We want a small dancing robot for children from three up, about 100,000 a year. It should look as if it runs on tank tracks, with a big friendly head, lit eyes and belly, and arms with claws. It drives and spins on the spot from our existing 2.4 GHz handset, and dances to its own music. Children should be able to turn the head at least 80 degrees each way and set the arms anywhere from low in front to overhead, and they should stay put.

The shelf box leaves 175 mm of height, 150 mm of width and 125 mm of length with the arms pointing forward. Keep it under 400 g so that a three-year-old can carry it. It lives on dry indoor floors: 0.3 m/s on the level, over a 3 mm carpet edge and up a 7 degree ramp. I want an hour of play per charge, and a full charge within two hours from any USB-C lead, including ones with the fattest plug body the standard allows (12.35 x 6.5 mm). Anything a child can grip has to survive a 70 N pull and a 0.34 N m twist, ten seconds each. The running gear mustn't draw in fingers or hair.

We're a toy company with our own toolroom, plastics and rubber shop, presses, machining, printing, sewing and assembly lines. Electronics, wire goods, springs, fasteners, packaging and small motors come from regular suppliers. Design it for those lines, with subassemblies that can be built at separate benches and tested before they meet.

# The design

**What the floor and the child ask**

At the 400 g limit the robot weighs 3.9 N. A 7 degree ramp takes 3.9 × sin 7° = 0.48 N, or 3.8 mN m on each of two 32 mm wheels. The child is the harder load: 70 N across a claw, 32.9 mm from the elbow, is 2.3 N m there. With the forearm sideways it is 70 × 44.9 mm = 3.1 N m of tipping at the shoulder.

**Decisions**

1. **Rigid track pods with hidden wheels.** Real belts leave an open nip at every wheel. With 68 mm on the floor and a friction of 0.8, they also resist a spin with 3.9 × 0.8 × 68 / 4 = 53 N mm. I mould the track as a fixed shell with 27 cleats, and let a tyred wheel and a narrow front roller carry each pod. The cleats clear the floor by 4.1 mm, more than the carpet edge. Behind each drive wheel a heel on the pod's inner half ends 5 mm above the floor and catches the robot if it rocks back.

2. **Motors across the body, back to back.** A 130-size motor is 25 mm long without its shaft, so with gears it can't lie across a 28.4 mm pod. Laid fore and aft in the body, it needs a right-angle gear. Back to back, the pair spans 59 mm and leaves 9 mm between the cans for terminals and leads.

3. **Four spur stages, 52.7:1.** One stage would need a 422-tooth wheel against an 8-tooth pinion. I use 8:24, then 10:26 three times, module 0.5, folded onto two shaft lines. At 10,500 motor rpm the wheel turns at 199 rpm, or 0.33 m/s. At 60 % efficiency, 0.7 mN m at the motor gives 22 mN m at the wheel, and the 2 mN m stall gives 63. The tyre slips at about 1.2 N × 0.8 × 16 mm = 15 mN m.

4. **A last 1:1 pair inside the pod.** Module 1 with 13 teeth, it puts the wheel 13.15 mm behind the gearbox axle and about 23 mm behind the estimated centre of mass. Without it only some 10 mm would resist a backward tip. The teeth are pointed, so they find mesh as the pod slides on.

5. **Head and arms posed by hand.** Motors for neck, shoulders and elbows would add five drives that a child will force. Squeezed rubber rings hold the pose instead. A 13 g arm with its weight 30 mm out needs 3.8 mN m at the shoulder; I expect about 80 there, 200 at the neck, 40 at the elbow and 25 at the wrist, all to be tested.

6. **Stops where a twist would do harm.** The neck carries four wires, so a lug on its collar meets two stops at 90 degrees each way; 0.34 N m at 14.4 mm is 24 N. The shoulder has no hidden stop: the forearm comes to rest on the pod, which spares the small key inside. The elbow stops on the flanks of the forearm's notch.

7. **Grips caught by shape.** The knob's stem grows out of an 18 x 12 mm block shut inside the head; 70 N on about 46 mm² of stem is 1.5 MPa. Each ear has a 28.4 mm flange behind its opening. The claw's 12 mm head is held behind the forearm's end wall; a straight pull on about 32 mm² of its cored peg gives 2.2 MPa.

8. **One pouch cell, 3.7 V and 500 mAh.** That is 1.85 Wh against a mean of 1.4 W. It lies in a screwed tray, away from the main board's pins. The charger is on board and takes 0.45 A. For any USB-C lead to do, the rear board also needs 5.1 kΩ from each of the socket's two CC pins to ground, which the model doesn't show yet. The socket's recess is 13.4 x 7.4 mm, which admits the largest plug body.

**Materials and how they are made**

- Shells, pods, visor, ears, shoulder domes, forearms, gearbox, tray, reflector and switch slider: ABS, injection moulded. At 100,000 a year tools are justified, and detail such as wheels, panels and cleats comes with the shot. Head and body walls are 1.8 mm, and draft is mostly 0.6 to 1 degree.
- Body and head split into front and rear, with openings for neck, shoulders and ears in the seam, so these openings need no side action. Pods split down the middle and draw sideways.
- Gears, wheels, rollers, arm links, neck collar and retainers: acetal, moulded, because they slide, turn or mesh.
- Window and lenses: clear PC. Diffusers: milky PP. Tyres and knob: TPE. Claws: PVC.
- Axles: C10C steel, cold headed, with a hexagon for the drive gear and a knurl for the output gear.
- Bought: motors, cell, speaker, slide switch, USB socket, plugs and their sockets, four circuit boards, foam tape, 2 mm gear pins, 9 rubber rings and 37 self-tapping screws of 2.2 mm in three lengths.

**Wires**

Stalled, both motors and the rest take 2.4 A, so cell and supply leads use 3 A plugs; the others use 2 A ones. The neck's 11.2 mm bore passes the four-way plug, whose 10 x 4.5 mm body measures 11.0 mm corner to corner. The belly and speaker leads are 120 mm long, so they are plugged in with the shells apart.

**Benches, then the final line**

1. Gearbox: press on pinions, drive gears and output gears, thread the free gears, lower each shaft into one half, grease, and screw on the other half. Both halves come from one mould.
2. Pods: close each round its tyred wheel and roller.
3. Arms: close each forearm round link, claw and rings, then add the shoulder's dome, ring and retainer with one screw.
4. Head: screw lenses, diffusers and eye board into the visor, and the visor into the front shell. Add ears, knob and collar, plug in the speaker, and close.
5. Belly: stack window, diffuser, reflector and board in the front shell.
6. Rear shell: slider, rear board, cell tray, main board, gearbox. Lay in arms and head, plug in, test, and close with four screws.
7. Push on the pods and fix each with one screw from below. For service they come off first, then the four body screws open the body.

**Check against the brief**

- *Box:* met. About 156 mm over the knob, 129 mm wide with the forearms forward, 113 mm long. With the arms out it spans 189 mm.
- *Under 400 g:* to be weighed. The planned mass is 318 g; adding up the pieces gives nearer 350 g.
- *0.3 m/s:* 0.33 m/s by calculation, to be tested.
- *7 degree ramp:* torque is ample, 22 against 3.8 mN m; grip to be tested.
- *3 mm edge:* to be tested. From rest, lifting the rollers needs a tyre friction of about 0.6, and backing the tyres up the edge about 0.7; I count on 0.8, which leaves little in hand. Hit at full speed, an edge may rock the robot back. With its centre of mass an estimated 54 mm up, it topples at about 31 degrees, and the cleats alone would land only at about 29. The heels land at about 16. To topple over them the centre of mass must rise about 11 mm, and full speed lifts it by 0.33² / (2 × 9.81) = 5.6 mm. Until the heels land, the motors can add about 2 × 25 mN m × 0.28 rad / 3.9 N = 3.6 mm. That leaves under 2 mm in hand, so the test must include full speed. At 5 mm the heels pass over the edge, and at the ramp's foot they still clear the floor by about 2.8 mm.
- *An hour of play:* 1.85 / 1.4 = 1.3 h by calculation, to be tested.
- *Charge within two hours:* 500 mAh at 0.45 A is 1.1 h plus the taper; to be tested once the rear board has its two CC resistors, without which some USB-C leads won't charge it.
- *Largest USB-C plug:* met, a recess of 13.4 x 7.4 mm for a body of 12.35 x 6.5 mm.
- *Head 80 degrees each way:* met, 90.
- *Arms from low to overhead:* partly met. With the forearm sideways the shoulder turns from 57 degrees below forward, over the top. With it forward the swing is shorter, and how low the claws then reach in front must be worked out. Raised beside the head, the claws end about 26 mm below its crown. Holding is to be tested. Arms 26 mm longer would reach the crown but, pointing forward, overrun the box by about 10 mm: is the present reach enough for the buyer?
- *70 N and 0.34 N m:* missed at the arms, to be tested elsewhere. The weak spot is a pull across the claw with the elbow on its stop. I expect it to survive 70 N briefly with little margin, and only about 44 N as a lasting load. The same pull tips the shoulder against one 2.2 mm screw. The elbow's link and notch must become 70 / 44 = 1.6 times as strong, and the shoulder screw thicker, sized for the 3.1 N m, in a thicker link and retainer; the arm grows bulkier. These sizes must be worked out together, because the shoulder's slot and key and the forearm's end have to grow with them.
- *Fingers and hair:* missed for hair, to be tested for fingers. No belt moves, and the gap behind each tyre is about 3 mm at the underside, but hair can still reach it, so a lifted robot needs the finger probe and a hair test. The main board cuts a snagged motor, one that draws more than 0.6 A for 0.3 s. Stalled, it draws 0.9 A; with the whole weight on them the tyres slip at 3.9 / 2 × 0.8 × 16 = 25 mN m, which takes about 0.45 A. The setting is to be tested against hair and the carpet edge. Until it cuts, a lifted wheel can still wind hair in, so a lift switch must stop both motors off the floor. Where its feeler can reach the floor and yet ride over a 3 mm edge, and how its lead gets to the main board, must be worked out.
- *Dry floors:* met; the gearbox isn't sealed, so wet ones are ruled out.
- *Handset, music, lit eyes and belly, and spinning on the spot:* to be tested. The main board has the radio, a sound memory, transistors for the lights and a separate bridge for each motor.
- *100,000 a year, separate benches:* met by the moulded pieces and plugged subassemblies.

**Arms and lift switch: not yet drawn**

The model that follows has neither the stronger arms nor the lift switch. Both hold up release, for the child's safety.

design.py (build123d, millimetres) builds the pieces and their assembly, and ends with product, the parts list, where each made piece names the folder of its shop programs. Its other words: bodies: what moves as one, the first standing still; joins: how the copies of a body hold; joints: a tree, each at 0 in the pose drawn; holds_by: the pair that keeps a setting, or hand, or load; stops: copies that meet at the end of a range; couples: gears, screws, belts and cables; rolls: how it runs on the floor; cables: drawn only; order: each copy with the way it comes from, and how far; show: about six seconds of the product at work; along: threaded on before the wire is fixed; yearly: how many are made in a year; spec: the ratings, loads, sizes and flows of such a product; drives: what moves each axis; tools: tool points with their payload. Part 1 of 3:

FILE: design.py
"""Tracked dancing toy robot: a leaning capsule body on two rigid track pods, with hidden drive wheels and a hand-posed head and arms."""
import itertools
import math
from functools import cache

from build123d import *


# ---------------------------------------------------------------- moulding and screws
DRAFT, RIB_DRAFT = 1.0, 0.6
WALL = 1.8  # head and body shells
LAP, LAP_T, LAP_PLAY = 1.3, 0.95, 0.1  # the front shells' lip reaches into the rear ones
SCREW_D, SCREW_HEAD, SCREW_HEAD_H = 2.2, 4.2, 1.8
PILOT, SCREW_HOLE, RECESS_D = 1.75, 2.4, 4.8
BOSS_D, TUBE_D, SCREW_FLOOR = 4.3, 7.2, 1.6
RING_CORD, RING_GAP = 2, 1.6  # soft friction rings of neck and shoulders, and the gap that squeezes them
ARM_CORD, ARM_GAP = 1.5, 1.15  # those of elbows and wrists, which run dry
GATE_WELL_D, GATE_WELL_DEPTH = 2, 0.4  # a pin gate's stub stays below the face
BOARD_T = 1.6

# ---------------------------------------------------------------- pose
LEAN = 6.5  # the torso leans back on the pods
TORSO = Pos(0, -13.5, 0.5) * Rot(-LEAN, 0, 0)
NECK_POSE, NECK_TURN = 2.5, 90
LIFT_POSE, LIFT_RANGE = {1: 66, -1: 93}, (-57, 209)  # 0 is forward; held out sideways, the arm turns over the top from the pod to the pod
SWING_POSE, SWING_RANGE = {1: 67, -1: 88}, (-10, 90)  # 0 is forward; from toed in to sideways
WRIST_POSE = {1: -25, -1: 0}

# ---------------------------------------------------------------- body, in the torso's frame
BODY_R, BOWL_Z, BODY_BOTTOM = 43, 52, 9.3
BODY_CHAMFER_Z, BODY_TOP_R, BODY_TOP_Z = 75.8, 41, 78.8
BELT_Z, LINE_W, LINE_DEPTH = 60.5, 0.7, 0.35  # panel lines
BELLY_LINE = [(15.5, 29), (13.8, 24), (10.5, 20), (0, 19)]
BACK_LINE = [(26, BELT_Z), (19.6, BELT_Z), (19.6, 33)]
RUMP_R, RUMP_W, RUMP_Z = 38.7, 38, 25.5
FLANK_X, FLANK_Z, FLANK_SLOPE, FLANK_T = 32.8, 48, 14.5, 1.7  # where the pods tuck under the body
BODY_SCREWS = [(-30, 71.5), (30, 71.5)]
KEEL_SCREWS = [(-7, 12.6), (7, 12.6)]
WINDOW_HALF = [(0, 68.3, 0), (31.4, 68.3, 7.5), (30, 47, 45), (19, 27.5, 17), (0, 27.5, 0)]  # x, z, corner radius
WINDOW_PROUD, WINDOW_T = 0.9, 1.5
WINDOW_FLANGE, DIFFUSER_LAP, DIFFUSER_T = 1.2, 0.9, 1.0
REFLECTOR_Y, REFLECTOR_T = -19.5, 1.4
REFLECTOR_SCREWS = [(-14, 73), (14, 73), (0, 22)]
PANEL_Z, PANEL_W, PANEL_H, PANEL_PROUD = 62.5, 38, 13.5, 1.0  # the oval round switch and socket
SWITCH_X, SWITCH_TRAVEL, SLIDER_D, SLIDER_SEAT_Y, SLIDER_TOP_Y = 6.5, 4, 7, 38.4, 46
USB_X, USB_FLOOR_Y, USB_OPENING, USB_GRIP = -10.5, 40.2, (9.5, 3.8), (13.4, 7.4)  # USB Type-C: opening, and room for the largest overmould, 12.35 x 6.5
CRADLE_X, CRADLE_T, CRADLE_TOP = 19.8, 1.4, {-1: 25.5, 1: 43}  # ribs that hold the gearbox
CELL, CELL_Y, CELL_Z, TAPE_T = (32, 9, 20), 25.5, 41.5, 1.0  # 902030 pouch
CELL_PLAY, CELL_SWELL, CELL_LEADS = 0.4, 0.6, (-14, 45.5)
TRAY_T, TRAY_WALL, TRAY_RIM_Y, TRAY_EAR_W, TRAY_SCREWS = 1.6, 1.2, 28, 7, [(-22.5, 47), (22.5, 47)]
TRAY_Y = CELL_Y - CELL[1] / 2 - TAPE_T

# ---------------------------------------------------------------- neck
NECK_D, NECK_BORE, NECK_HEX, NECK_FLANGE_D = 18, 11.2, 14, 25  # the bore passes the four-way plug
NECK_LUG_R, NECK_LUG_W, NECK_STOP_X, NECK_FOOT_Z = 16, 6, 14.5, 75.1
DECK_Z = (79.8, 82.4)  # the head's floor, at its root

# ---------------------------------------------------------------- head
HEAD_R, HEAD_Z, HEAD_RIM_R, HEAD_RIM_Z = 40, 101.5, 41, 79
HEAD_GROOVE = [(40.2, 96.3), (39.3, 98.6), (39.3, 101.2)]
CREST_PROUD, CREST_EDGE_R = 1.0, 1.2
CREST_HALF = [(0, -36.7, 0), (5.5, -36.7, 20), (16, -32.8, 6), (20.6, -22, 30), (22.2, 0, 0), (21.6, 22, 14), (13, 32, 14), (0, 32.3, 0)]  # x, y, corner radius
PLINTH_W, PLINTH_L, PLINTH_Z, PLINTH_TOP_W, PLINTH_TOP_L, PLINTH_TOP_Z = 18.4, 24, 138.8, 15, 16.6, 143.5
BADGE_Z, BADGE_W, BADGE_H, BADGE_PROUD = 126, 15.6, 15.6, 1.3
HEAD_SCREWS = [(-22, 128.5), (22, 128.5), (-28.5, 85), (28.5, 85)]
GRILLE_Z, GRILLE_ROWS, GRILLE_COLUMNS, GRILLE_PITCH, GRILLE_D = 91.3, 5, 13, (3.6, 2.1), 1.4
VISOR_Z, VISOR_W, VISOR_H, VISOR_BACK_Y, VISOR_FRONT_Y, VISOR_T = 101, 66, 35.2, -19, -47, 1.8
VISOR_EDGE_R, FACE_W, FACE_H, FACE_Y = 2.6, 56, 26.6, -45
VISOR_SCREWS = [(-12, 122.5), (12, 122.5)]
EYE_X, LENS_D, LENS_PUPIL_D, LENS_PROUD, LENS_T, LENS_FLANGE_D = 13.8, 20.6, 14, 1.2, 1.2, 23.4
EYE_BOARD_Y, EYE_SCREW_Z = -35, 9.5
EAR_D, EAR_FACE_D, EAR_X, EAR_STEP_X, EAR_FLANGE_D, EAR_FLANGE_X = 25.4, 20.4, 46.2, 40.6, 28.4, (33.9, 35.3)
EAR_RIB_W, EAR_RIB_T, EAR_RIB_Z = 8.6, 2.2, 6
KNOB_Z, STEM_D = 150.2, 8.2
KNOB_HALF = [(0, 6.2, 4.8, 1.8), (3.6, 6.05, 4.7, 1.7), (7, 5.55, 4.35, 1.4), (10, 4.7, 3.8, 0.95), (12.3, 3.5, 3, 0.5), (13.7, 2.15, 1.9, 0.2), (14.4, 0.6, 0.55, 0)]  # x, half width, half height, rise
ANCHOR, ANCHOR_Z, ANCHOR_PLAY = (18, 12), 132.5, 0.1  # the block at the stem's foot, which the head's shells shut in
SPEAKER_D, SPEAKER_Y, SPEAKER_Z = 28, 33, 99.5

# ---------------------------------------------------------------- arms
SHOULDER_X, SHOULDER_Z, SHOULDER_R = 43.2, 65, 10.4
SLOT_W, SLOT_FLOOR, SLOT_STEP = 4.4, 1.5, (7, 4.4)
PEG_D, PEG_SEAT_X, PEG_KEY = 9, 40.2, (6, 4.6)
RETAINER_D, RETAINER_T = 14, 2.2
LINK_R, LINK_T, ELBOW = 9.8, 4.2, (12, -11.7)
EYE_D, LINK_TAPER, LINK_BLEND = 7, 7, 3.5  # the link's neck widens from the elbow toward the shoulder
TRUNNION_D, TRUNNION_Z = 4, 5.6  # a friction ring is squeezed on each side of the link
# along the forearm from the elbow: place, half width, half height
FOREARM = [(-4.8, 3, 4), (-3.9, 4.8, 5.8), (-1.8, 6.6, 7.5), (1.2, 8, 8.8), (5.7, 8.9, 9.6), (11.7, 9.3, 10), (17.7, 9.35, 10), (21.7, 9, 9.6), (23.3, 8.4, 8.9), (24.1, 7.4, 7.8)]
FOREARM_T, FOREARM_SCREW, FOREARM_PANEL, ELBOW_CAP_D = 1.6, 5.7, (-0.8, 21, 6), 9
FOREARM_SEAT, FOREARM_PEG, FOREARM_PEG_D, FOREARM_POST_D = 3.2, 14, 2, 4
WRIST = FOREARM[-1][0]
CLAW = [(1.5, 6.6, 6.4), (3.5, 8.1, 7), (6.5, 9, 7.3), (9.5, 9, 7.2), (12, 8.5, 6.6), (14, 7.3, 5.4), (15.4, 5.3, 3.3)]
CUFF_D, CUFF_L, JAW_GAP, JAW_ROOT = 15.8, 2.4, 3, 8.8
JAW_FLARE = [(0, 0), (2.6, 0.12), (4.8, 0.5), (6.5, 1.2), (7.7, 2.2)]  # height, and how far the jaws round away there
WRIST_PEG_D, WRIST_HEAD_D, WRIST_HEAD_T, WRIST_WALL, WRIST_STUB = 7, 12, 2.8, 2, 2.4  # the stub behind the head carries a friction ring
WRIST_BACK = WRIST_WALL + 0.15 + WRIST_HEAD_T

# ---------------------------------------------------------------- pods, as the left one stands on the floor: y, z
POD_X, POD_HALF, POD_T, POD_RIM, POD_FLOOR = 48, 14.2, 1.7, 2, 10
ROAD_Z, ROAD_PITCH, ROAD_R = 21, 26, 12.25
NOSE, TAIL, IDLER_R, JOCKEY, JOCKEY_R = (-48, 27.5), (39, 39.5), 9.5, (-42, 12.3), 5
TRACK = [(*JOCKEY, 6.6), (ROAD_PITCH, ROAD_Z, 15.3), (*TAIL, 11.3), (*NOSE, 11.3)]  # the circles that the track wraps
CLEATS, CLEAT_START, CLEAT_H, CLEAT_TOP, CLEAT_FLANK, CLEAT_CHAMFER = 27, 2.6, 1.6, 4.2, 35, 2.8
HEEL, HEEL_W = [(35.2, 10.3), (38, 7)], 4  # a round-ended bar between two cleats, 5 above the floor
FENDER_H, FENDER_Y, FENDER_OUT, FENDER_CORNER, FENDER_SLOPE = 3.4, (-39.5, 34), 7.6, 4.2, 26
SIDE_PANELS, PANEL_MARGIN = [[(-42, 30), (-31, 30), (-29, 37.2), (-42, 35.6)], [(-26.5, 28), (0, 28), (2.5, 41.2), (-24.7, 37.7)], [(5, 28), (22, 28), (25, 44), (8, 41.9)]], 1.5  # they follow the wheels' rims
SLEEVE, SLEEVE_R, SLEEVE_X, SLEEVE_T = (-12.7, 28.4, 6.9, 41.5), 10.7, 20, 1.5  # keys the pod into the body, in the torso's frame
BLOCK_X, BLOCK_STEP, BLOCK_EDGE_R = 27.5, 0.3, 3  # the rounded block at its root
ROLLER_D, ROLLER_W, ROLLER_EDGE, ROLLER_PIN_D, ROLLER_PIN_L = 16, 3.6, 0.6, 3, 3.5
ROLLER = (-40.5, ROLLER_D / 2)

# ---------------------------------------------------------------- drive
MODULE, SHIFT, PRESSURE_ANGLE, CENTRE_PLAY = 0.5, 0.4, 20, 0.05
PINION_TEETH, FIRST_TEETH, SMALL_TEETH, LARGE_TEETH = 8, 24, 10, 26
RATIO = FIRST_TEETH / PINION_TEETH * (LARGE_TEETH / SMALL_TEETH) ** 3  # 52.7
PIN_U = MODULE * (SMALL_TEETH + LARGE_TEETH) / 2 + CENTRE_PLAY  # from the axle
MOTOR_U = PIN_U + MODULE * (PINION_TEETH + FIRST_TEETH) / 2 + CENTRE_PLAY
GEAR_X, GEAR_STEP, GEAR_FACE, GEAR_L, PINION_L, OUTPUT_L = 31.9, 2.55, 2.1, 5, 2.6, 4.6
THIRD_L = GEAR_STEP + OUTPUT_L  # the last mesh is twice as wide as the others
SHAFT_D, RUNNING_PLAY, PRESS_BORE, BORE_LEAD = 2, 0.08, 1.94, 0.3
GEAR_GATE, HEX_LEAD = (3.8, 0), 0.5
RUNNING_BORE = SHAFT_D + RUNNING_PLAY
FINAL_MODULE, FINAL_TEETH, FINAL_PLAY = 1, 13, 0.15  # a pair in the pod, 1 : 1, sets the wheel well behind the centre of mass
FINAL_X, FINAL_FACE, TOOTH_POINT = 46.6, 2.6, 0.5  # its teeth are pointed, and turn the wheel into mesh as the pod goes on
AXLE_X, AXLE_JOURNAL_D, AXLE_HEX, PIN_X, PIN_L = 31, 2.8, 3.5, 29.6, 16
AXLE_SHOULDER, AXLE_L = GEAR_X + 3 * GEAR_STEP + OUTPUT_L - AXLE_X, FINAL_X + FINAL_FACE - AXLE_X
MOTOR_D, MOTOR_FLATS, MOTOR_L, MOTOR_BOSS_D, MOTOR_X, MOTOR_SHAFT_L = 20.1, 15.1, 25, 6.1, 29.5, 5  # 130 size
CASE_T, CASE_R, CASE_END_X, CHAMBER_X, CASE_LEAD = 1.4, 8.6, 46.3, (31.7, 44.3), 0.8
CASE_SCREWS, CASE_EAR_T = {(25, -3): (30, -3), (12, 31.6): (12, 28.6)}, 2  # each with the root of its ear
POD_SCREW, POD_BOSS_H, POD_SCREW_SEAT = (23.8, 3.2), 9.2, 10.7
TYRE_D, TYRE_W, TYRE_EDGE_R, TYRE_ROOM, RIM_D = 32, 5.2, 1, 1.3, 27
WHEEL_DISC, WHEEL_W, WHEEL_FLANGE, HUB_D, JOURNAL_D, JOURNAL_L = (3.1, 4), 9.3, 1.3, 5.4, 3.6, 2.8
TYRE_STRETCH, RIM_RIBS = 0.8, 12  # the tyre is moulded smaller than the rim, whose ribs bite into it
AXLE_KNURL = (9, 12.6)
MOTOR_IN_TORSO = (4, 28)
MOTOR_AT = (TORSO * Pos(0, *MOTOR_IN_TORSO)).position
INCLINE = math.degrees(math.asin((MOTOR_AT.Z - TYRE_D / 2) / MOTOR_U))
AXLE = (MOTOR_AT.Y + MOTOR_U * math.cos(math.radians(INCLINE)), TYRE_D / 2)
GEARBOX = Pos(0, *AXLE) * Rot(180 - INCLINE, 0, 0)  # its y runs from the axle to the motors
WHEEL = (AXLE[0] + FINAL_MODULE * FINAL_TEETH + FINAL_PLAY, AXLE[1])

# ---------------------------------------------------------------- boards: x, z in the torso's frame
MAIN_Y, MAIN_Z, MAIN_SIZE, MAIN_NOTCH, MAIN_SCREWS = 9, 58, (56, 28), (3, 6), [(-25, 0), (25, 0)]
MAIN_SOCKETS = {"supply": (18, 10.2), "left motor": (7, -10.5), "right motor": (-7, -10.5), "belly": (-16, 10.5), "head": (0, 10.5)}
AERIAL_AT = (-25.8, -12.2)
REAR_Y, REAR_SIZE, REAR_RISE, REAR_SCREWS = 27, (44.4, 19), 1.5, [(-19.2, 0), (19.2, 0)]
REAR_SOCKETS = {"cell": (-13, 7.3), "supply": (14, 7.3)}
BELLY_Z, BELLY_SIZE, BELLY_OPENING, BELLY_SCREWS = 52, (50, 22), (38, 16), [(-22, 0), (22, 0)]
BELLY_SOCKETS = {"belly": (0, -4)}
EYE_SIZE, EYE_SCREWS = (48, 25), [(0, -EYE_SCREW_Z), (0, EYE_SCREW_Z)]
EYE_SOCKETS = {"head": (0, 3.2), "speaker": (0, -3.2)}
SERIES = {"PH": (2, 4.5, 6, 8), "XH": (2.5, 5.75, 7, 9.8)}  # JST, 2 A and 3 A: pitch, width, height, height with the plug
# Each lead's plugs, and its signals with their wires' colours from pin 1 on. Every lead joins like pins.
LEADS = {"cell": ("XH", {"PACK": "red", "GND": "black", "TEMP": "white"}),
         "supply": ("XH", {"VBAT": "red", "GND": "black"}),
         "left motor": ("PH", {"LEFT_FUSED": "red", "LEFT2": "black"}),
         "right motor": ("PH", {"RIGHT_FUSED": "red", "RIGHT2": "black"}),
         "belly": ("PH", {"VBAT": "white", "RED": "red", "GREEN": "green", "BLUE": "blue"}),
         "head": ("PH", {"VBAT": "red", "EYES": "black", "SPK1": "yellow", "SPK2": "white"}),
         "speaker": ("PH", {"SPK1": "red", "SPK2": "black"})}
CONNECTORS = {("PH", 2): "Two-way", ("PH", 4): "Four-way", ("XH", 2): "Supply", ("XH", 3): "Three-way"}
SWITCH_BODY, SWITCH_LEVER, SWITCH_PITCH, SWITCH_HOLE = (12.7, 6.9, 8), (4, 3, 4), 4.7, 1.6
SLIDER_PLATE, SLIDER_PLATE_Z = (15, 10.2), (2.05, 3.25)  # above the switch
USB_SHELL, USB_MOUTH, USB_H = (8.94, 3.26), (8.34, 2.56), 13  # USB Type-C receptacle

BASE = (Align.CENTER, Align.CENTER, Align.MIN)
AXES = {"x": (Plane.YZ, 1), "y": (Plane.XZ, -1), "z": (Plane.XY, 1)}


# ================================================================ sketches and drafted features
def tan(degrees):
    return math.tan(math.radians(degrees))


def panel(u0, u1, v0, v1, radius=0):
    with BuildSketch() as sketch:
        with Locations(((u0 + u1) / 2, (v0 + v1) / 2)):
            Rectangle(abs(u1 - u0), abs(v1 - v0))
        if radius:
            fillet(sketch.vertices(), radius)
    return sketch.sketch


def slot(a, b, width):
    """Round-ended, from centre a to centre b."""
    with BuildSketch() as sketch:
        with Locations(((a[0] + b[0]) / 2, (a[1] + b[1]) / 2)):
            SlotCenterToCenter(math.dist(a, b), width, rotation=math.degrees(math.atan2(b[1] - a[1], b[0] - a[0])))
    return sketch.sketch


def oval(u, v, width, height):
    return slot((u - (width - height) / 2, v), (u + (width - height) / 2, v), height)


def figure(corners, grow=0):
    """A polygon of corners (u, v) or (u, v, radius), grown by an offset."""
    if sum(a[0] * b[1] - a[1] * b[0] for a, b in zip(corners, corners[1:] + corners[:1])) < 0:
        corners = corners[::-1]
    with BuildSketch() as sketch:
        Polygon(*[c[:2] for c in corners], align=None)
        for u, v, radius in [c for c in corners if len(c) == 3 and c[2]]:
            fillet(sketch.vertices().sort_by_distance((u, v, 0))[0], radius)
        if grow:
            offset(amount=grow, kind=Kind.INTERSECTION)
    return sketch.sketch


def both_sides(half):
    """The corners of a symmetric figure from those of its right half, which begins and ends on the middle."""
    return half[1:-1] + [(-u, *rest) for u, *rest in half[-2:0:-1]]


def stroke(points, radius, width):
    with BuildSketch() as sketch:
        with BuildLine() as line:
            FilletPolyline(*points, radius=radius)
            offset(line.wire(), amount=width / 2)
        make_face(line.wires().sort_by(SortBy.LENGTH)[-1].edges())
    return sketch.sketch


def prism(outline, axis, start, end, draft=DRAFT):
    """The outline, full size at start, drawn along an axis to end; its sides lean in by the draft."""
    plane, way = AXES[axis]
    with BuildPart() as solid:
        extrude(outline, abs(end - start), dir=(0, 0, 1), taper=draft)
        if way * (end - start) < 0:
            mirror(about=Plane.XY, mode=Mode.REPLACE)
    return plane.offset(way * start) * solid.part


def turned(profile, axis="z", at=(0, 0)):
    """A solid of revolution from corners (radius, place along the axis)."""
    plane, way = AXES[axis]
    with BuildPart() as solid:
        with BuildSketch(Plane.XZ):
            Polygon(*[(r, way * h) for r, h in profile], align=None)
        revolve(axis=Axis.Z)
    return plane * Pos(*at) * Rot(0, 0, 37) * solid.part


def post(at, d, axis, start, end, draft=0.0):
    """A round post or hole of diameter d at start, which widens toward end by the draft."""
    return turned([(0, start), (d / 2, start), (d / 2 + abs(end - start) * tan(draft), end), (0, end)], axis, at)


def pilot(at, axis, mouth, floor):
    """The hole for a self-tapping screw, with its lead-in."""
    lead = mouth + math.copysign(0.4, floor - mouth)
    return turned([(0, mouth), (SCREW_HOLE / 2, mouth), (PILOT / 2, lead), (PILOT / 2 - abs(floor - lead) * tan(RIB_DRAFT), floor), (0, floor)], axis, at)


def cut(*solids):
    add(list(solids), mode=Mode.SUBTRACT)


def common(*solids):
    with BuildPart() as shared:
        add(solids[0])
        for solid in solids[1:]:
            add(solid, mode=Mode.INTERSECT)
    return shared.part


def less(solid, *holes):
    with BuildPart() as rest:
        add(solid)
        cut(*holes)
    return rest.part


def mirrored(solid, plane=Plane.YZ):
    with BuildPart() as twin:
        mirror(solid, about=plane)
    return twin.part


def pair(solid):
    return [solid, mirrored(solid)]


def slab(y0, y1):
    return prism(panel(-70, 70, -30, 170), "y", y0, y1, 0)


def ball(radius, z):
    with BuildPart() as solid:
        with Locations(Location((0, 0, z), (0, 90, 90))):
            Sphere(radius)
    return solid.part


def seam_notch(z, d, side):
    """A round hole in the seam, drawn out toward the other shell."""
    return slot((0, z), (-side * d, z), d)


def screw_recess(at, grow=0.0):
    return post(at, RECESS_D + 2 * grow, "y", LAP + SCREW_FLOOR - grow, 50, RIB_DRAFT)


# ================================================================ body
@cache
def capsule(inset, side):
    """The body's round form; side is -1 for the front shell and 1 for the rear one."""
    r, bottom = BODY_R - inset, BODY_BOTTOM + inset
    foot = (math.sqrt(r ** 2 - (BOWL_Z - bottom) ** 2), bottom)
    belt = [] if inset else [(r, BELT_Z - LINE_W / 2), (r - LINE_DEPTH, BELT_Z), (r, BELT_Z + LINE_W / 2)]
    with BuildPart() as form:
        with BuildSketch(Plane.XZ.rotated((0, 0, -90 * side))):
            with BuildLine():
                RadiusArc(foot, (r, BOWL_Z), -r)
                Polyline((r, BOWL_Z), *belt, (r, BODY_CHAMFER_Z - 0.3 * inset), (BODY_TOP_R - inset / 2, BODY_TOP_Z - inset), (0, BODY_TOP_Z - inset), (0, bottom), foot)
            make_face()
        revolve(axis=Axis.Z)
        add(prism(panel(-60, 60, 0, BODY_TOP_Z - inset - 0.02), "y", -2 * side, 50 * side, RIB_DRAFT), mode=Mode.INTERSECT)
    return form.part


def flanks(inset):
    """The room for the pods; it widens toward the back."""
    x, z, reach = FLANK_X - inset, FLANK_Z + inset, 45
    rise, lean = reach * tan(FLANK_SLOPE), reach * tan(RIB_DRAFT)
    return pair(common(prism(figure([(-reach, 0), (reach, 0), (reach, z + rise), (-reach, z - rise)]), "x", 25, 50, 0),
                       prism(figure([(x + lean, 1 - reach), (x - lean, reach - 1), (48, reach - 1), (48, 1 - reach)]), "z", 1, 70, 0)))


@cache
def body_form(inset, side):
    """The capsule and, behind, its flanks and the rump round the cell."""
    with BuildPart() as form:
        add(capsule(inset, side))
        if side > 0:
            cut(*flanks(inset))
            add(common(post((0, 0), 2 * (RUMP_R - inset), "z", 20, 42), prism(panel(inset - RUMP_W / 2, RUMP_W / 2 - inset, RUMP_Z + inset, 44, 3 - inset), "y", 20, 42)))
    return form.part


def window_outline(grow):
    return figure(both_sides(WINDOW_HALF), grow)


def window_opening():
    return prism(window_outline(0.45), "y", -22, -46, RIB_DRAFT)


def cradle(side, top):
    return prism(panel(CRADLE_X - CRADLE_T - 0.4, CRADLE_X + 0.4, 5, top), "y", 42 * side, -2 * side, RIB_DRAFT)


@cache
def body_notches(side):
    """The openings in the seam: neck, shoulders and pod sleeves."""
    y0, y1, z0, z1 = SLEEVE
    play = BLOCK_STEP + 0.1
    sleeve = panel(y0 - play - 20 * (side > 0), y1 + play + 20 * (side < 0), z0 - play, z1 + play, SLEEVE_R + play)
    return [prism(slot((0, 0), (0, -side * NECK_D), NECK_D + 0.3), "z", NECK_FOOT_Z, 83, 0),
            *pair(prism(seam_notch(SHOULDER_Z, PEG_D + 0.3, side), "x", PEG_SEAT_X - 1, 46, 0)),
            *pair(less(prism(sleeve, "x", CRADLE_X - 0.5, 46, 0), cradle(side, 60)))]


def gearbox_seat(side):
    """Each shell's cradle bears on one flat of the gearbox, which clocks it."""
    y, z = MOTOR_IN_TORSO
    flat = MOTOR_FLATS / 2 + CASE_T + 0.2
    clear_of_flat = TORSO.inverse() * GEARBOX * prism(panel(-30, 30, -30, 60), "z", -side * flat, 40 * side, 0)
    return common(prism(slot((y, z), (y - 15 * side, z), MOTOR_D + 2 * CASE_T + 0.4), "x", -CRADLE_X - 1, CRADLE_X + 1, 0), clear_of_flat)


def keel_slot(x, z, width, start):
    return prism(slot((x, z), (x, z - 8), width + 2 * (30 - start) * tan(RIB_DRAFT)), "y", 30, start, RIB_DRAFT)


def body_shell(side, outside, inside):
    """What both body shells share, with the features that each adds outside and inside."""
    pad = turned([(0, 40), (SHOULDER_R - 0.3, 40), (SHOULDER_R - 0.6, SHOULDER_X - 0.2), (0, SHOULDER_X + 0.05)], "x", (0, SHOULDER_Z))
    with BuildPart() as room:
        add(body_form(WALL, side))
        cut(*pair(cradle(side, CRADLE_TOP[side])), *inside)
        cut(*pair(prism(panel(PEG_SEAT_X - 0.15, 45, SHOULDER_Z - 8, SHOULDER_Z + 8), "y", 14 * side, -2 * side, RIB_DRAFT)))  # seats of the shoulders' friction rings
    with BuildPart() as shell:
        add(body_form(0, side))
        add([*pair(pad), *outside])
        add(slab(0, 60 * side), mode=Mode.INTERSECT)
        if side < 0:
            cut(*flanks(0))
            add(less(common(body_form(LAP_T + LAP_PLAY, side), slab(-1, LAP)), *flanks(WALL + LAP_PLAY)))
        else:
            cut(common(body_form(LAP_T, side), slab(-1, LAP)))
        cut(room.part)
        cut(*body_notches(side))
        cut(gearbox_seat(side))
    return shell.part


def panel_line(points, radius, side):
    return less(prism(stroke(points, radius, LINE_W), "y", 12 * side, 46 * side, 0), capsule(LINE_DEPTH + 0.05, side))


@cache
def make_body_front():
    bosses = [post(at, BOSS_D, "y", 2, -40, RIB_DRAFT) for at in BODY_SCREWS + KEEL_SCREWS] + [post(at, BOSS_D, "y", REFLECTOR_Y, -42, RIB_DRAFT) for at in REFLECTOR_SCREWS]
    walls = pair(prism(panel(FLANK_X - FLANK_T, FLANK_X + 1, 15, FLANK_Z + 0.6), "y", -30, 2, RIB_DRAFT))  # behind the pods
    webs = [prism(panel(x - 0.8, x + 0.8, z, BODY_TOP_Z), "y", -42, REFLECTOR_Y, RIB_DRAFT) for x, z in REFLECTOR_SCREWS[:2]]
    with BuildPart() as shell:
        add(body_shell(-1, [], bosses + walls + webs))
        cut(panel_line(BELLY_LINE[:-1] + [(-x, z) for x, z in BELLY_LINE[-2::-1]], 5, -1))
        cut(window_opening())
        cut(*[pilot(at, "y", LAP, -11) for at in BODY_SCREWS], *[pilot(at, "y", LAP, -4.8) for at in KEEL_SCREWS])
        cut(*[pilot(at, "y", REFLECTOR_Y, REFLECTOR_Y - 7) for at in REFLECTOR_SCREWS])
    return shell.part


def usb_outline(grow):
    w, h = (size / 2 + grow for size in USB_GRIP)
    return panel(USB_X - w, USB_X + w, PANEL_Z - h, PANEL_Z + h, 1 + grow)


def usb_recess(grow=0.0):
    return prism(usb_outline(grow), "y", 46, USB_FLOOR_Y - grow)


@cache
def make_body_rear():
    _, cell_t, cell_h = CELL
    bezel = common(prism(oval(0, PANEL_Z, PANEL_W, PANEL_H), "y", 37, 46, 3), post((0, 0), 2 * (BODY_R + PANEL_PROUD), "z", 50, 75))
    inside = [post(at, TUBE_D, "y", -2, 40, RIB_DRAFT) for at in BODY_SCREWS] + [keel_slot(*at, TUBE_D - 0.4, -2) for at in KEEL_SCREWS]
    inside += [post((x, MAIN_Z + z), BOSS_D, "y", MAIN_Y + BOARD_T, 42, RIB_DRAFT) for x, z in MAIN_SCREWS]
    inside += [post((x, PANEL_Z + z), BOSS_D, "y", REAR_Y, 42, RIB_DRAFT) for x, z in REAR_SCREWS]
    inside += pair(prism(panel(NECK_STOP_X - 1.7, NECK_STOP_X + 1.7, NECK_FOOT_Z - 0.4, 82), "y", 42, NECK_LUG_W / 2, RIB_DRAFT))  # neck stops
    inside += [prism(panel(x - 0.8, x + 0.8, CELL_Z - cell_h / 2 + 1, CELL_Z + cell_h / 2 - 1), "y", 43, CELL_Y + cell_t / 2 + CELL_SWELL, RIB_DRAFT) for x in range(-12, 13, 4)]  # the cell's bed
    inside += [post(at, BOSS_D, "y", TRAY_Y, 42, RIB_DRAFT) for at in TRAY_SCREWS]
    inside += [prism(usb_outline(1.3), "y", 43, USB_FLOOR_Y - 1.3)]
    inside += [prism(panel(-4, 14, PANEL_Z + z - 0.6, PANEL_Z + z + 0.6), "y", 42, SLIDER_SEAT_Y) for z in (-4.5, 4.5)]  # the slider's rails
    with BuildPart() as shell:
        add(body_shell(1, [bezel], inside))
        cut(*pair(panel_line([(x, z - 0.2 * (z == BELT_Z)) for x, z in BACK_LINE], 5, 1)))
        cut(*[screw_recess(at) for at in BODY_SCREWS], *[keel_slot(*at, RECESS_D, LAP + SCREW_FLOOR) for at in KEEL_SCREWS])
        cut(*[post(at, SCREW_HOLE, "y", 0, 5) for at in BODY_SCREWS + KEEL_SCREWS])
        cut(*[pilot((x, MAIN_Z + z), "y", MAIN_Y + BOARD_T, 22) for x, z in MAIN_SCREWS], *[pilot((x, PANEL_Z + z), "y", REAR_Y, 35) for x, z in REAR_SCREWS])
        cut(*[pilot(at, "y", TRAY_Y, TRAY_Y + 8) for at in TRAY_SCREWS])
        cut(usb_recess(), prism(oval(USB_X, PANEL_Z, *USB_OPENING), "y", 37, 42, 0))
        cut(prism(panel(SWITCH_X, SWITCH_X + 10, PANEL_Z - 5.6, PANEL_Z + 5.6), "y", 35, SLIDER_SEAT_Y))  # room for the slider's plate
        cut(slider_slot())
    return shell.part


def slider_slot():
    return prism(oval(SWITCH_X, PANEL_Z, SLIDER_D + SWITCH_TRAVEL + 0.9, SLIDER_D + 0.7), "y", 37, 47, RIB_DRAFT)


def tray_outline(grow):
    w, _, h = (size / 2 + CELL_PLAY + grow for size in CELL)
    return panel(-w, w, CELL_Z - h, CELL_Z + h, 0.5 + grow)


@cache
def make_cell_tray():
    """It shuts the pouch in against its bed, and shields it from the main board's pins."""
    (x, z), front = CELL_LEADS, TRAY_Y - TRAY_T
    with BuildPart() as tray:
        add(prism(tray_outline(TRAY_WALL), "y", front, TRAY_RIM_Y, RIB_DRAFT))
        add(prism(slot(*TRAY_SCREWS, TRAY_EAR_W), "y", front, TRAY_Y))
        cut(prism(tray_outline(0), "y", TRAY_RIM_Y, TRAY_Y, RIB_DRAFT))
        cut(prism(panel(x - 1.5, x + 1.5, z - 3.5, z + 3.5, 1), "y", front, TRAY_Y, 0))  # for the cell's leads
        cut(*[post(at, SCREW_HOLE, "y", front, TRAY_Y) for at in TRAY_SCREWS])
    return tray.part


FLANGE_DEPTH = WALL + 0.05
DIFFUSER_DEPTH = FLANGE_DEPTH + 1.2


@cache
def make_belly_window():
    with BuildPart() as window:
        add(common(ball_ended(-WINDOW_PROUD), prism(window_outline(0.3), "y", -20, -46, RIB_DRAFT)))
        add(common(ball_ended(FLANGE_DEPTH), prism(window_outline(WINDOW_FLANGE + 0.15), "y", -20, -46, RIB_DRAFT), prism(panel(-40, 40, 0, WINDOW_HALF[0][1] + WINDOW_FLANGE - 0.1), "y", -20, -46, 0)))
        cut(common(ball_ended(WINDOW_T - WINDOW_PROUD), prism(window_outline(0.3 - WINDOW_T), "y", -19, -46, RIB_DRAFT)))
        cut(ball_ended(DIFFUSER_DEPTH))
    return window.part


def ball_ended(inset):
    """The belly's surface, so far inside the body's."""
    r = BODY_R - inset
    with BuildPart() as form:
        with BuildSketch(Plane.YZ):
            with BuildLine():
                RadiusArc((0, BOWL_Z - r), (r, BOWL_Z), -r)
                Polyline((r, BOWL_Z), (r, 90), (0, 90), (0, BOWL_Z - r))
            make_face()
        revolve(axis=Axis.Z)
    return form.part


@cache
def make_belly_diffuser():
    with BuildPart() as diffuser:
        add(common(ball_ended(DIFFUSER_DEPTH), prism(window_outline(DIFFUSER_LAP), "y", -19, -46, 0)))
        cut(ball_ended(DIFFUSER_DEPTH + DIFFUSER_T))
    return diffuser.part


@cache
def make_reflector():
    back = REFLECTOR_Y + REFLECTOR_T
    with BuildPart() as cup:
        add(common(ball_ended(DIFFUSER_DEPTH + DIFFUSER_T), prism(window_outline(0.2), "y", back, -46, RIB_DRAFT)))
        cut(prism(window_outline(-0.9), "y", -46, REFLECTOR_Y, RIB_DRAFT))
        add([prism(slot((x, z), (x, z + math.copysign(6, BELLY_Z - z)), 5.4), "y", back, REFLECTOR_Y, 0) for x, z in REFLECTOR_SCREWS])
        add([post((x, BELLY_Z + z), BOSS_D + 0.2, "y", REFLECTOR_Y - 5, REFLECTOR_Y, DRAFT) for x, z in BELLY_SCREWS])
        w, h = BELLY_OPENING
        cut(prism(panel(-w / 2, w / 2, BELLY_Z - h / 2, BELLY_Z + h / 2, 2), "y", back, REFLECTOR_Y, 0))
        cut(*[post(at, SCREW_HOLE, "y", back, REFLECTOR_Y) for at in REFLECTOR_SCREWS], *[pilot((x, BELLY_Z + z), "y", back, REFLECTOR_Y - 5) for x, z in BELLY_SCREWS])
    return cup.part


@cache
def make_switch_slider():
    """Along z from the top of the switch."""
    (w, h), (under, plate) = SLIDER_PLATE, SLIDER_PLATE_Z
    top = SLIDER_TOP_Y - REAR_Y - SWITCH_BODY[2]
    x, y, z = SWITCH_LEVER
    with BuildPart() as slider:
        add(post((0, 0), SLIDER_D - 0.2, "z", top, plate, DRAFT))
        fillet(slider.edges().group_by(Axis.Z)[-1], 1.5)
        add(prism(panel(-w / 2, w / 2, -h / 2, h / 2, 1), "z", under, plate, 0))
        add(prism(panel(-x / 2 - 1.2, x / 2 + 1.2, -y / 2 - 1.2, y / 2 + 1.2), "z", under, 0.15))
        cut(prism(panel(-x / 2 - 0.12, x / 2 + 0.12, -y / 2 - 0.12, y / 2 + 0.12), "z", 0, z + 0.1, RIB_DRAFT), post((0, 0), y - 0.2, "z", z, top - 2, -RIB_DRAFT))  # takes the switch's lever
    return slider.part


# ================================================================ neck
def hexagon(across, side=0):
    """Corners on the x axis; with a side, drawn out toward the other shell."""
    r, h = across / math.sqrt(3), across / 2
    if side:
        return figure([(r, -side * h), (r, 0), (r / 2, side * h), (-r / 2, side * h), (-r, 0), (-r, -side * h)])
    return figure([(r, 0), (r / 2, h), (-r / 2, h), (-r, 0), (-r / 2, -h), (r / 2, -h)])


def neck_bore():
    return turned([(0, NECK_FOOT_Z - 1), (NECK_D / 2 - 2, NECK_FOOT_Z - 1), (NECK_D / 2 - 2.1, NECK_FOOT_Z + 1.6), (NECK_BORE / 2 + 0.1, NECK_FOOT_Z + 3.6), (NECK_BORE / 2, 85), (0, 85)])


@cache
def make_neck_collar():
    under, floor, top = BODY_TOP_Z - WALL - 0.2, DECK_Z[0] + 0.3, DECK_Z[1] - 0.3
    r, flange = NECK_D / 2, NECK_FLANGE_D / 2
    with BuildPart() as collar:
        add(turned([(0, NECK_FOOT_Z - 0.3), (flange, NECK_FOOT_Z), (flange, under), (r, under), (r, floor - 0.3), (r - 0.3, floor - 0.05), (0, floor)]))
        add(prism(hexagon(NECK_HEX), "z", floor - 0.5, top + 0.5, 0))
        add(turned([(0, top - 0.05), (r - 0.2, top + 0.05), (r - 0.2, top + 1.1), (r - 0.6, top + 1.5), (0, top + 1.7)]))
        add(prism(panel(-NECK_LUG_W / 2, NECK_LUG_W / 2, NECK_FOOT_Z + 0.05, under - 0.15), "y", -10, -NECK_LUG_R, 0.3))
        cut(neck_bore())
    return collar.part


# ================================================================ head
@cache
def head_form(inset, side):
    """The dome on its skirt; the hollow forms run out below."""
    r, rim = HEAD_R - inset, HEAD_RIM_R - inset
    skirt = [(0, HEAD_RIM_Z), (rim, HEAD_RIM_Z), *HEAD_GROOVE] if not inset else [(0, 70), (rim + 0.4, 70), (r + 0.2, HEAD_GROOVE[0][1])]
    with BuildPart() as form:
        with BuildSketch(Plane.XZ.rotated((0, 0, -90 * side))):
            with BuildLine():
                Polyline((0, HEAD_Z + r), *skirt, (r, HEAD_Z))
                RadiusArc((r, HEAD_Z), (0, HEAD_Z + r), -r)
            make_face()
        revolve(axis=Axis.Z)
    return form.part


@cache
def crest():
    with BuildPart() as cap:
        add(common(ball(HEAD_R + CREST_PROUD, HEAD_Z), prism(figure(both_sides(CREST_HALF)), "z", 108, 150, 0)))
        fillet([edge for edge in cap.faces().filter_by(GeomType.SPHERE).edges() if edge.center().Z > 110], CREST_EDGE_R)
    return cap.part


def plinth(side):
    """Half of the block under the knob, narrowing away from the seam."""
    with BuildPart() as block:
        for z, w, length in ((PLINTH_Z, PLINTH_W, PLINTH_L), (PLINTH_TOP_Z, PLINTH_TOP_W, PLINTH_TOP_L)):
            with BuildSketch(Plane.XY.offset(z)):
                narrow = w / 2 - length / 2 * tan(1.5)
                add(figure([(w / 2 + tan(1.5), -side), (narrow, side * length / 2), (-narrow, side * length / 2), (-w / 2 - tan(1.5), -side)]))
        loft(ruled=True)
        add(prism(panel(-20, 20, 130, PLINTH_TOP_Z - 0.01), "y", -side, 15 * side, 1.5), mode=Mode.INTERSECT)
        fillet([e for e in block.edges() if e.center().Z > PLINTH_Z + 1 and side * e.center().Y > 0], 0.6)
    return block.part


def badge():
    tilt = math.degrees(math.asin((BADGE_Z - HEAD_Z) / (HEAD_R + CREST_PROUD)))
    corners = [(-BADGE_W / 2, -BADGE_H / 3, 2.6), (BADGE_W / 2, -BADGE_H / 3, 2.6), (0, 2 * BADGE_H / 3, 2.8)]
    base = HEAD_R + CREST_PROUD - 0.9
    return Pos(0, 0, HEAD_Z) * Rot(-tilt, 0, 0) * prism(figure(corners), "y", -base, -base - 0.7 - BADGE_PROUD, 33)


def visor_outline(grow):
    return oval(0, VISOR_Z, VISOR_W + 2 * grow, VISOR_H + 2 * grow)


@cache
def head_notches(side):
    """The openings in the seam: ears and knob, and in front the visor's."""
    holes = [*pair(prism(seam_notch(HEAD_Z, EAR_D + 0.3, side), "x", EAR_FLANGE_X[1] - 0.5, 46, 0)),
             prism(slot((0, 0), (0, -side * STEM_D), STEM_D + 0.2), "z", ANCHOR_Z + 4, 146, 0)]
    return holes + [prism(visor_outline(0.25), "y", VISOR_BACK_Y + 3, -46)] * (side < 0)


def neck_key(side):
    return prism(hexagon(NECK_HEX + 0.2, side), "z", DECK_Z[0] - 0.3, DECK_Z[1] + 0.3, 0)


def anchor_seat(side):
    """A shelf under the knob's anchor takes a push, and two webs against its flat side a twist."""
    w, length = ANCHOR
    top = ANCHOR_Z - ANCHOR_PLAY + 26 * tan(RIB_DRAFT)
    return [prism(panel(-w / 2, w / 2, top - 2, top), "y", 26 * side, -2 * side, RIB_DRAFT),
            *pair(prism(panel(w / 2 - 2.8, w / 2 - 1, top - 1, 142), "y", 26 * side, (length / 2 + ANCHOR_PLAY) * side, RIB_DRAFT))]


def head_shell(side, outside, inside):
    with BuildPart() as room:
        add(head_form(WALL, side))
        cut(prism(panel(-45, 45, *DECK_Z), "y", 40 * side, -2 * side, RIB_DRAFT), *inside)
        cut(*anchor_seat(side))
    with BuildPart() as shell:
        add(head_form(0, side))
        add([crest(), plinth(side), *outside])
        add(slab(0, 60 * side), mode=Mode.INTERSECT)
        if side < 0:
            add(common(head_form(LAP_T + LAP_PLAY, side), prism(panel(-50, 50, HEAD_RIM_Z, 150), "y", -1, LAP, 0)))
        else:
            cut(common(head_form(LAP_T, side), slab(-1, LAP)))
        cut(room.part)
        cut(*head_notches(side))
        cut(neck_key(side))
    return shell.part


@cache
def make_head_front():
    bosses = [post(at, BOSS_D, "y", 2, -40, RIB_DRAFT) for at in HEAD_SCREWS] + [post(at, BOSS_D, "y", VISOR_BACK_Y - VISOR_T, -40, RIB_DRAFT) for at in VISOR_SCREWS]
    webs = [prism(panel(x - 1.2, x + 1.2, DECK_Z[0] + 1, z), "y", -30, 2, RIB_DRAFT) for x, z in HEAD_SCREWS[2:]]
    with BuildPart() as shell:
        add(head_shell(-1, [badge()], bosses + webs))
        cut(*[pilot(at, "y", LAP, -11) for at in HEAD_SCREWS], *[pilot(at, "y", VISOR_BACK_Y - VISOR_T, VISOR_BACK_Y - 8) for at in VISOR_SCREWS])
    return shell.part


def grille():
    du, dv = GRILLE_PITCH
    return [((k - (count - 1) / 2) * du, GRILLE_Z + (row - (GRILLE_ROWS - 1) / 2) * dv) for row in range(GRILLE_ROWS) for count in [GRILLE_COLUMNS + row % 2] for k in range(count)]


@cache
def make_head_rear():
    r = SPEAKER_D / 2
    seat = turned([(r - 1.8, 42), (r - 1.6, SPEAKER_Y), (r + 0.05, SPEAKER_Y), (r + 0.2, SPEAKER_Y - 1.8), (r + 1.2, SPEAKER_Y - 1.8), (r + 1.4, 42)], "y", (0, SPEAKER_Z))
    tubes = [post(at, TUBE_D, "y", -2, 40, RIB_DRAFT) for at in HEAD_SCREWS]
    rib_x = EAR_FLANGE_X[0] + 0.1
    backing = [common(prism(panel(rib_x - EAR_RIB_W, rib_x, z - EAR_RIB_T / 2, z + EAR_RIB_T / 2), "y", 30, VISOR_BACK_Y + 0.2, RIB_DRAFT), Pos(0, 1, 0) * head_form(WALL, 1))
               for z in (HEAD_Z - EAR_RIB_Z, HEAD_Z + EAR_RIB_Z)]
    with BuildPart() as shell:
        add(head_shell(1, [], [seat, *tubes]))
        add([copy for rib in backing for copy in pair(rib)])  # they back the ear caps and the visor
        cut(*[screw_recess(at) for at in HEAD_SCREWS])
        cut(*[post(at, SCREW_HOLE, "y", 0, 5) for at in HEAD_SCREWS])
        cut(*[post(at, GRILLE_D, "y", 44, grille_floor(at)) for at in grille()])
    return shell.part


def grille_floor(at):
    """Holes over the speaker's seat are blind."""
    blind = abs(math.dist(at, (0, SPEAKER_Z)) - SPEAKER_D / 2 + 0.2) < 2.6
    return math.sqrt((HEAD_R + 0.4) ** 2 - at[0] ** 2) - 1.1 if blind else 28


@cache
def make_visor():
    inner_y = FACE_Y + VISOR_T
    with BuildPart() as visor:
        add(prism(visor_outline(0), "y", VISOR_BACK_Y, VISOR_FRONT_Y))
        fillet(visor.faces().sort_by(Axis.Y)[0].edges(), VISOR_EDGE_R)
        cut(prism(oval(0, VISOR_Z, FACE_W + 0.6, FACE_H + 0.6), "y", VISOR_FRONT_Y, FACE_Y, 10))
        add([prism(slot((x, z), (x, z - 5), 5.4), "y", VISOR_BACK_Y, VISOR_BACK_Y - VISOR_T, 0) for x, z in VISOR_SCREWS])
        cut(prism(visor_outline(-VISOR_T), "y", VISOR_BACK_Y, inner_y))
        add([post((x, VISOR_Z + z), BOSS_D, "y", EYE_BOARD_Y, inner_y, DRAFT) for x, z in EYE_SCREWS])
        cut(*[pilot((x, VISOR_Z + z), "y", EYE_BOARD_Y, inner_y + 0.2) for x, z in EYE_SCREWS])
        cut(*[post((x, VISOR_Z), LENS_D + 0.2, "y", FACE_Y, inner_y) for x in (-EYE_X, EYE_X)])
        cut(*[post(at, SCREW_HOLE, "y", VISOR_BACK_Y, VISOR_BACK_Y - VISOR_T) for at in VISOR_SCREWS])
    return visor.part

@cache
def make_eye_lens():
    """Along z from the back of its flange: a raised ring round a domed pupil."""
    r, pupil, top = LENS_D / 2, LENS_PUPIL_D / 2, LENS_T + VISOR_T + LENS_PROUD
    with BuildPart() as lens:
        with BuildSketch(Plane.XZ):
            with BuildLine():
                Polyline((0, top - 1.5), (r - 1.9, top - 1.7), (r - 1.3, top - 2.2), (r - 1.2, 0), (LENS_FLANGE_D / 2, 0), (LENS_FLANGE_D / 2, LENS_T), (r, LENS_T), (r - 0.05, top - 1))
                ThreePointArc((r - 0.05, top - 1), (r - 1.4, top - 0.1), (pupil + 0.3, top - 0.6))
                Line((pupil + 0.3, top - 0.6), (pupil, top - 0.2))
                RadiusArc((pupil, top - 0.2), (0, top + 0.3), -(pupil ** 2 + 0.5 ** 2))
                Line((0, top + 0.3), (0, top - 1.5))
            make_face()
        revolve(axis=Axis.Z)
    return lens.part


EYE_DEPTH = EYE_BOARD_Y - FACE_Y - VISOR_T - LENS_T  # from the lens's flange back to the board


@cache
def make_eye_diffuser():
    r, flange = LENS_D / 2 - 1.4, LENS_FLANGE_D / 2
    with BuildPart() as diffuser:
        add(turned([(0, 2.2), (r - 0.5, 2.2), (r - 0.05, 1.7), (r, 0), (flange, 0), (flange, -1), (r + 0.2, -1), (r + 0.05, -EYE_DEPTH), (r - 0.85, -EYE_DEPTH), (r - 1, 1.2), (0, 1.2)]))
    return diffuser.part


@cache
def make_ear_cap():
    """Along z from the head's middle."""
    r, face, (back, front) = EAR_D / 2, EAR_FACE_D / 2, EAR_FLANGE_X
    rings = [(face - 1.5, EAR_X), (face - 1.8, EAR_X - 0.7), (6.6, EAR_X - 0.7), (6.4, EAR_X - 0.1), (5.6, EAR_X - 0.1), (5.4, EAR_X - 0.7), (4.4, EAR_X - 0.7), (4.1, EAR_X), (1.7, EAR_X), (1.6, EAR_X - 0.4), (1.1, EAR_X - 0.4), (1, EAR_X), (0, EAR_X)]
    with BuildPart() as cap:
        add(turned([(0, EAR_X - 2.2), (face - 0.8, EAR_X - 2.2), (r - 1.7, EAR_STEP_X - 0.4), (r - 1.5, back), (EAR_FLANGE_D / 2, back), (EAR_FLANGE_D / 2, front), (r, front), (r - 0.1, EAR_STEP_X), (face + 0.3, EAR_X - 0.2), (face, EAR_X), *rings]))
    return cap.part


def knob_hollows():
    """The stem's bore and two pockets under the cap."""
    return [post((0, 0), 2.6, "z", KNOB_Z + 3.5, 120, RIB_DRAFT)] + [prism(oval(x, 0, 4.6, 3.6), "z", 120, KNOB_Z + 2, RIB_DRAFT) for x in (-8.4, 8.4)]


@cache
def make_knob():
    """90 Shore A."""
    w, length = ANCHOR
    with BuildPart() as knob:
        add(Pos(0, 0, KNOB_Z) * barrel([(-x, *rest) for x, *rest in KNOB_HALF[:0:-1]] + KNOB_HALF, fullness=2.1))
        add(post((0, 0), STEM_D, "z", ANCHOR_Z + 1, KNOB_Z))
        add(common(prism(panel(-w / 2, w / 2, -length / 2, length / 2, 0.5), "z", ANCHOR_Z, PLINTH_TOP_Z, 0), ball(HEAD_R - WALL - ANCHOR_PLAY, HEAD_Z)))
        cut(*knob_hollows())
    return knob.part


# ================================================================ arms: x out along the shoulder's axis, -y the way that the arm points
PEG_L = SHOULDER_X - PEG_SEAT_X + RING_GAP


def shoulder_slot(grow=0.0):
    y, step = SLOT_STEP
    side = figure([(SLOT_FLOOR - grow, -14), (14, -14), (14, 14), (step - grow, 14), (step - grow, y + grow), (SLOT_FLOOR - grow, y + grow)])
    return common(prism(side, "z", -5, 5, 0), prism(panel(-16, 16, -SLOT_W / 2 - grow - 0.1, SLOT_W / 2 + grow + 0.1), "x", 13, 0, RIB_DRAFT))


def shoulder_pockets():
    """The cheeks are cored from the side of the body."""
    cheek = less(common(ball(SHOULDER_R - 1.6, 0), prism(panel(-12, 12, SLOT_W / 2 + 1.3, 12), "x", 0, 10)), post((0, 0), PEG_D, "x", 0, 10, DRAFT))
    return [cheek, mirrored(cheek, Plane.XY)]


@cache
def make_shoulder_ball():
    w, h = PEG_KEY
    with BuildPart() as dome:
        with BuildSketch():
            with BuildLine():
                Polyline((SHOULDER_R, 0), (-PEG_L, 0), (-PEG_L, PEG_D / 2 - 0.35), (0.3 - PEG_L, PEG_D / 2 - 0.05), (0, PEG_D / 2), (0, SHOULDER_R))
                RadiusArc((0, SHOULDER_R), (SHOULDER_R, 0), SHOULDER_R)
            make_face()
        revolve(axis=Axis.X)
        cut(shoulder_slot(), *shoulder_pockets())
        cut(prism(panel(-w / 2 - 0.08, w / 2 + 0.08, -h / 2 - 0.08, h / 2 + 0.08, 1), "x", -PEG_L, 0, RIB_DRAFT), post((0, 0), SCREW_HOLE, "x", -1, 3))
    return dome.part


@cache
def make_shoulder_retainer():
    w, h = PEG_KEY
    back = -PEG_L - RETAINER_T
    with BuildPart() as retainer:
        add(post((0, 0), RETAINER_D, "x", back, -PEG_L))
        add(prism(panel(-w / 2, w / 2, -h / 2, h / 2, 1), "x", -PEG_L, -0.2, RIB_DRAFT))
        cut(post((0, 0), SCREW_HOLE, "x", back, 0))
    return retainer.part


def link_pilot():
    return pilot((0, 0), "x", SLOT_FLOOR, LINK_R - 2.8)


def wedge(half_angle, radius, length):
    """From a round end about the origin, it widens along -x by half_angle on each side."""
    apex = radius / math.sin(math.radians(half_angle))
    x, y = radius ** 2 / apex, radius * math.cos(math.radians(half_angle))
    with BuildSketch() as sketch:
        with BuildLine():
            Polyline((x, y), (-length, (apex + length) * tan(half_angle)), (-length, -(apex + length) * tan(half_angle)), (x, -y))
            ThreePointArc((x, -y), (radius, 0), (x, y))
        make_face()
    return sketch.sketch


LINK_ANGLE = math.degrees(math.atan2(ELBOW[1], ELBOW[0]))


@cache
def make_arm_link():
    y, step = SLOT_STEP
    with BuildPart() as link:
        with BuildSketch() as outline:
            Circle(LINK_R)
            add(Pos(*ELBOW) * Rot(0, 0, LINK_ANGLE) * wedge(LINK_TAPER, EYE_D / 2, LINK_R + 3))
            fillet(outline.vertices().filter_by(lambda corner: abs(math.hypot(corner.X, corner.Y) - LINK_R) < 0.01 and corner.Y < -0.5), LINK_BLEND)
            add(figure([(SLOT_FLOOR, -20), (20, -20), (20, 20), (step + 0.1, 20), (step + 0.1, y - 0.1), (SLOT_FLOOR, y - 0.1)]), mode=Mode.INTERSECT)
        extrude(amount=LINK_T / 2, both=True)
        add(turned([(0, -TRUNNION_Z), (TRUNNION_D / 2 - 0.3, -TRUNNION_Z), (TRUNNION_D / 2, 0.3 - TRUNNION_Z), (TRUNNION_D / 2, TRUNNION_Z - 0.3), (TRUNNION_D / 2 - 0.3, TRUNNION_Z), (0, TRUNNION_Z)], "z", ELBOW))
        cut(*[post((5, y), 3, "z", z, 0.3 * z, -3) for y in (-4, 3.8) for z in (-LINK_T / 2, LINK_T / 2)])  # cored against sinks
        cut(link_pilot(), *[post(ELBOW, 1.5, "z", 0, z, RIB_DRAFT) for z in (-TRUNNION_Z, TRUNNION_Z)])
    return link.part


def barrel(rows, grow=0.0, fullness=2.7):
    """A smooth solid along x through rows of (x, half width, half height and, if any, rise), rounder than a box and fuller than an ellipse."""
    turns = [math.radians(90 + 18 * k) for k in range(20)]
    bulge = lambda value: math.copysign(abs(value) ** (2 / fullness), value)
    with BuildPart() as solid:
        for x, y, z, *rise in rows:
            with BuildSketch(Plane.YZ.offset(x)):
                with BuildLine():
                    Spline(*[((y + grow) * bulge(math.sin(t)), (z + grow) * bulge(math.cos(t)) + sum(rise)) for t in turns], periodic=True)
                make_face()
        loft()
    return solid.part


def elbow_notch():
    """The link swings in it, and its flanks are the elbow's stops."""
    low, high = SWING_RANGE
    fan = prism(wedge((high - low) / 2 + LINK_TAPER, EYE_D / 2, 6), "z", -LINK_T / 2 - 0.15, LINK_T / 2 + 0.15, 0)
    return [Rot(0, 0, LINK_ANGLE + 90 - (low + high) / 2) * fan, post((0, 0), EYE_D + 0.6, "z", -LINK_T / 2 - ARM_GAP, LINK_T / 2 + ARM_GAP)]


def forearm_seats():
    back = WRIST - WRIST_BACK
    return [*elbow_notch(), post((0, 0), TRUNNION_D + 0.2, "z", -TRUNNION_Z - 0.2, TRUNNION_Z + 0.2),
            post((0, 0), WRIST_PEG_D + 0.2, "x", WRIST - 4, WRIST + 1), post((0, 0), WRIST_PEG_D + 2 * ARM_GAP, "x", back - WRIST_STUB - 0.2, back + 1)]


def forearm_room(side, wall):
    return common(barrel(FOREARM[1:], -wall), prism(panel(EYE_D / 2 + wall, WRIST - WRIST_WALL + FOREARM_T - wall, -15, 15), "y", -side, 12 * side))


def wrist_rib(side):
    """The wrist's friction ring is squeezed in it."""
    back = WRIST - WRIST_BACK
    return prism(panel(back - WRIST_STUB - 1.6, back - 0.1, -15, 15), "y", 12 * side, -2 * side, RIB_DRAFT)


def forearm_half(side, boss):
    """Along x from the elbow; side 1 is the outer half."""
    start, end, half = FOREARM_PANEL
    with BuildPart() as shell:
        add(barrel(FOREARM))
        add(common(barrel(FOREARM, 0.35), prism(figure([(start, -half + 2, 2), (end / 2, -half, 30), (end, -half, 3.5), (end, half, 3.5), (end / 2, half, 30), (start, half - 2, 2)]), "z", -15, 15, 0)))  # raised panels
        if side > 0:
            add(common(barrel(FOREARM, 0.3), post((0.3, 0), ELBOW_CAP_D, "y", 12, 2, 3)))
        add(prism(panel(-10, WRIST - 0.01, -15, 15), "y", 0, 15 * side, RIB_DRAFT), mode=Mode.INTERSECT)
        cut(less(forearm_room(side, FOREARM_T), boss, wrist_rib(side), post((FOREARM_PEG, 0), FOREARM_POST_D, "y", -2 * side, 12 * side, DRAFT)))
        cut(*forearm_seats())
    return shell.part


@cache
def make_forearm_outer():
    with BuildPart() as shell:
        add(forearm_half(1, post((FOREARM_SCREW, 0), BOSS_D, "y", -2, 12, DRAFT)))
        cut(pilot((FOREARM_SCREW, 0), "y", 0, 7.2))
        add(turned([(0, 0), (FOREARM_PEG_D / 2, 0), (FOREARM_PEG_D / 2, -2.2), (FOREARM_PEG_D / 2 - 0.3, -2.5), (0, -2.5)], "y", (FOREARM_PEG, 0)))
    return shell.part


def forearm_recess(grow=0.0):
    return post((FOREARM_SCREW, 0), RECESS_D + 2 * grow, "y", grow - FOREARM_SEAT, -13, DRAFT)


@cache
def make_forearm_inner():
    with BuildPart() as shell:
        add(forearm_half(-1, post((FOREARM_SCREW, 0), TUBE_D, "y", 2, -12, DRAFT)))
        cut(forearm_recess(), post((FOREARM_SCREW, 0), SCREW_HOLE, "y", 1, -FOREARM_SEAT - 1), post((FOREARM_PEG, 0), FOREARM_PEG_D - 0.08, "y", -6, 0, RIB_DRAFT))
    return shell.part


def claw_bore():
    return post((0, 0), 2.8, "x", JAW_ROOT - 2.5, -20, RIB_DRAFT)
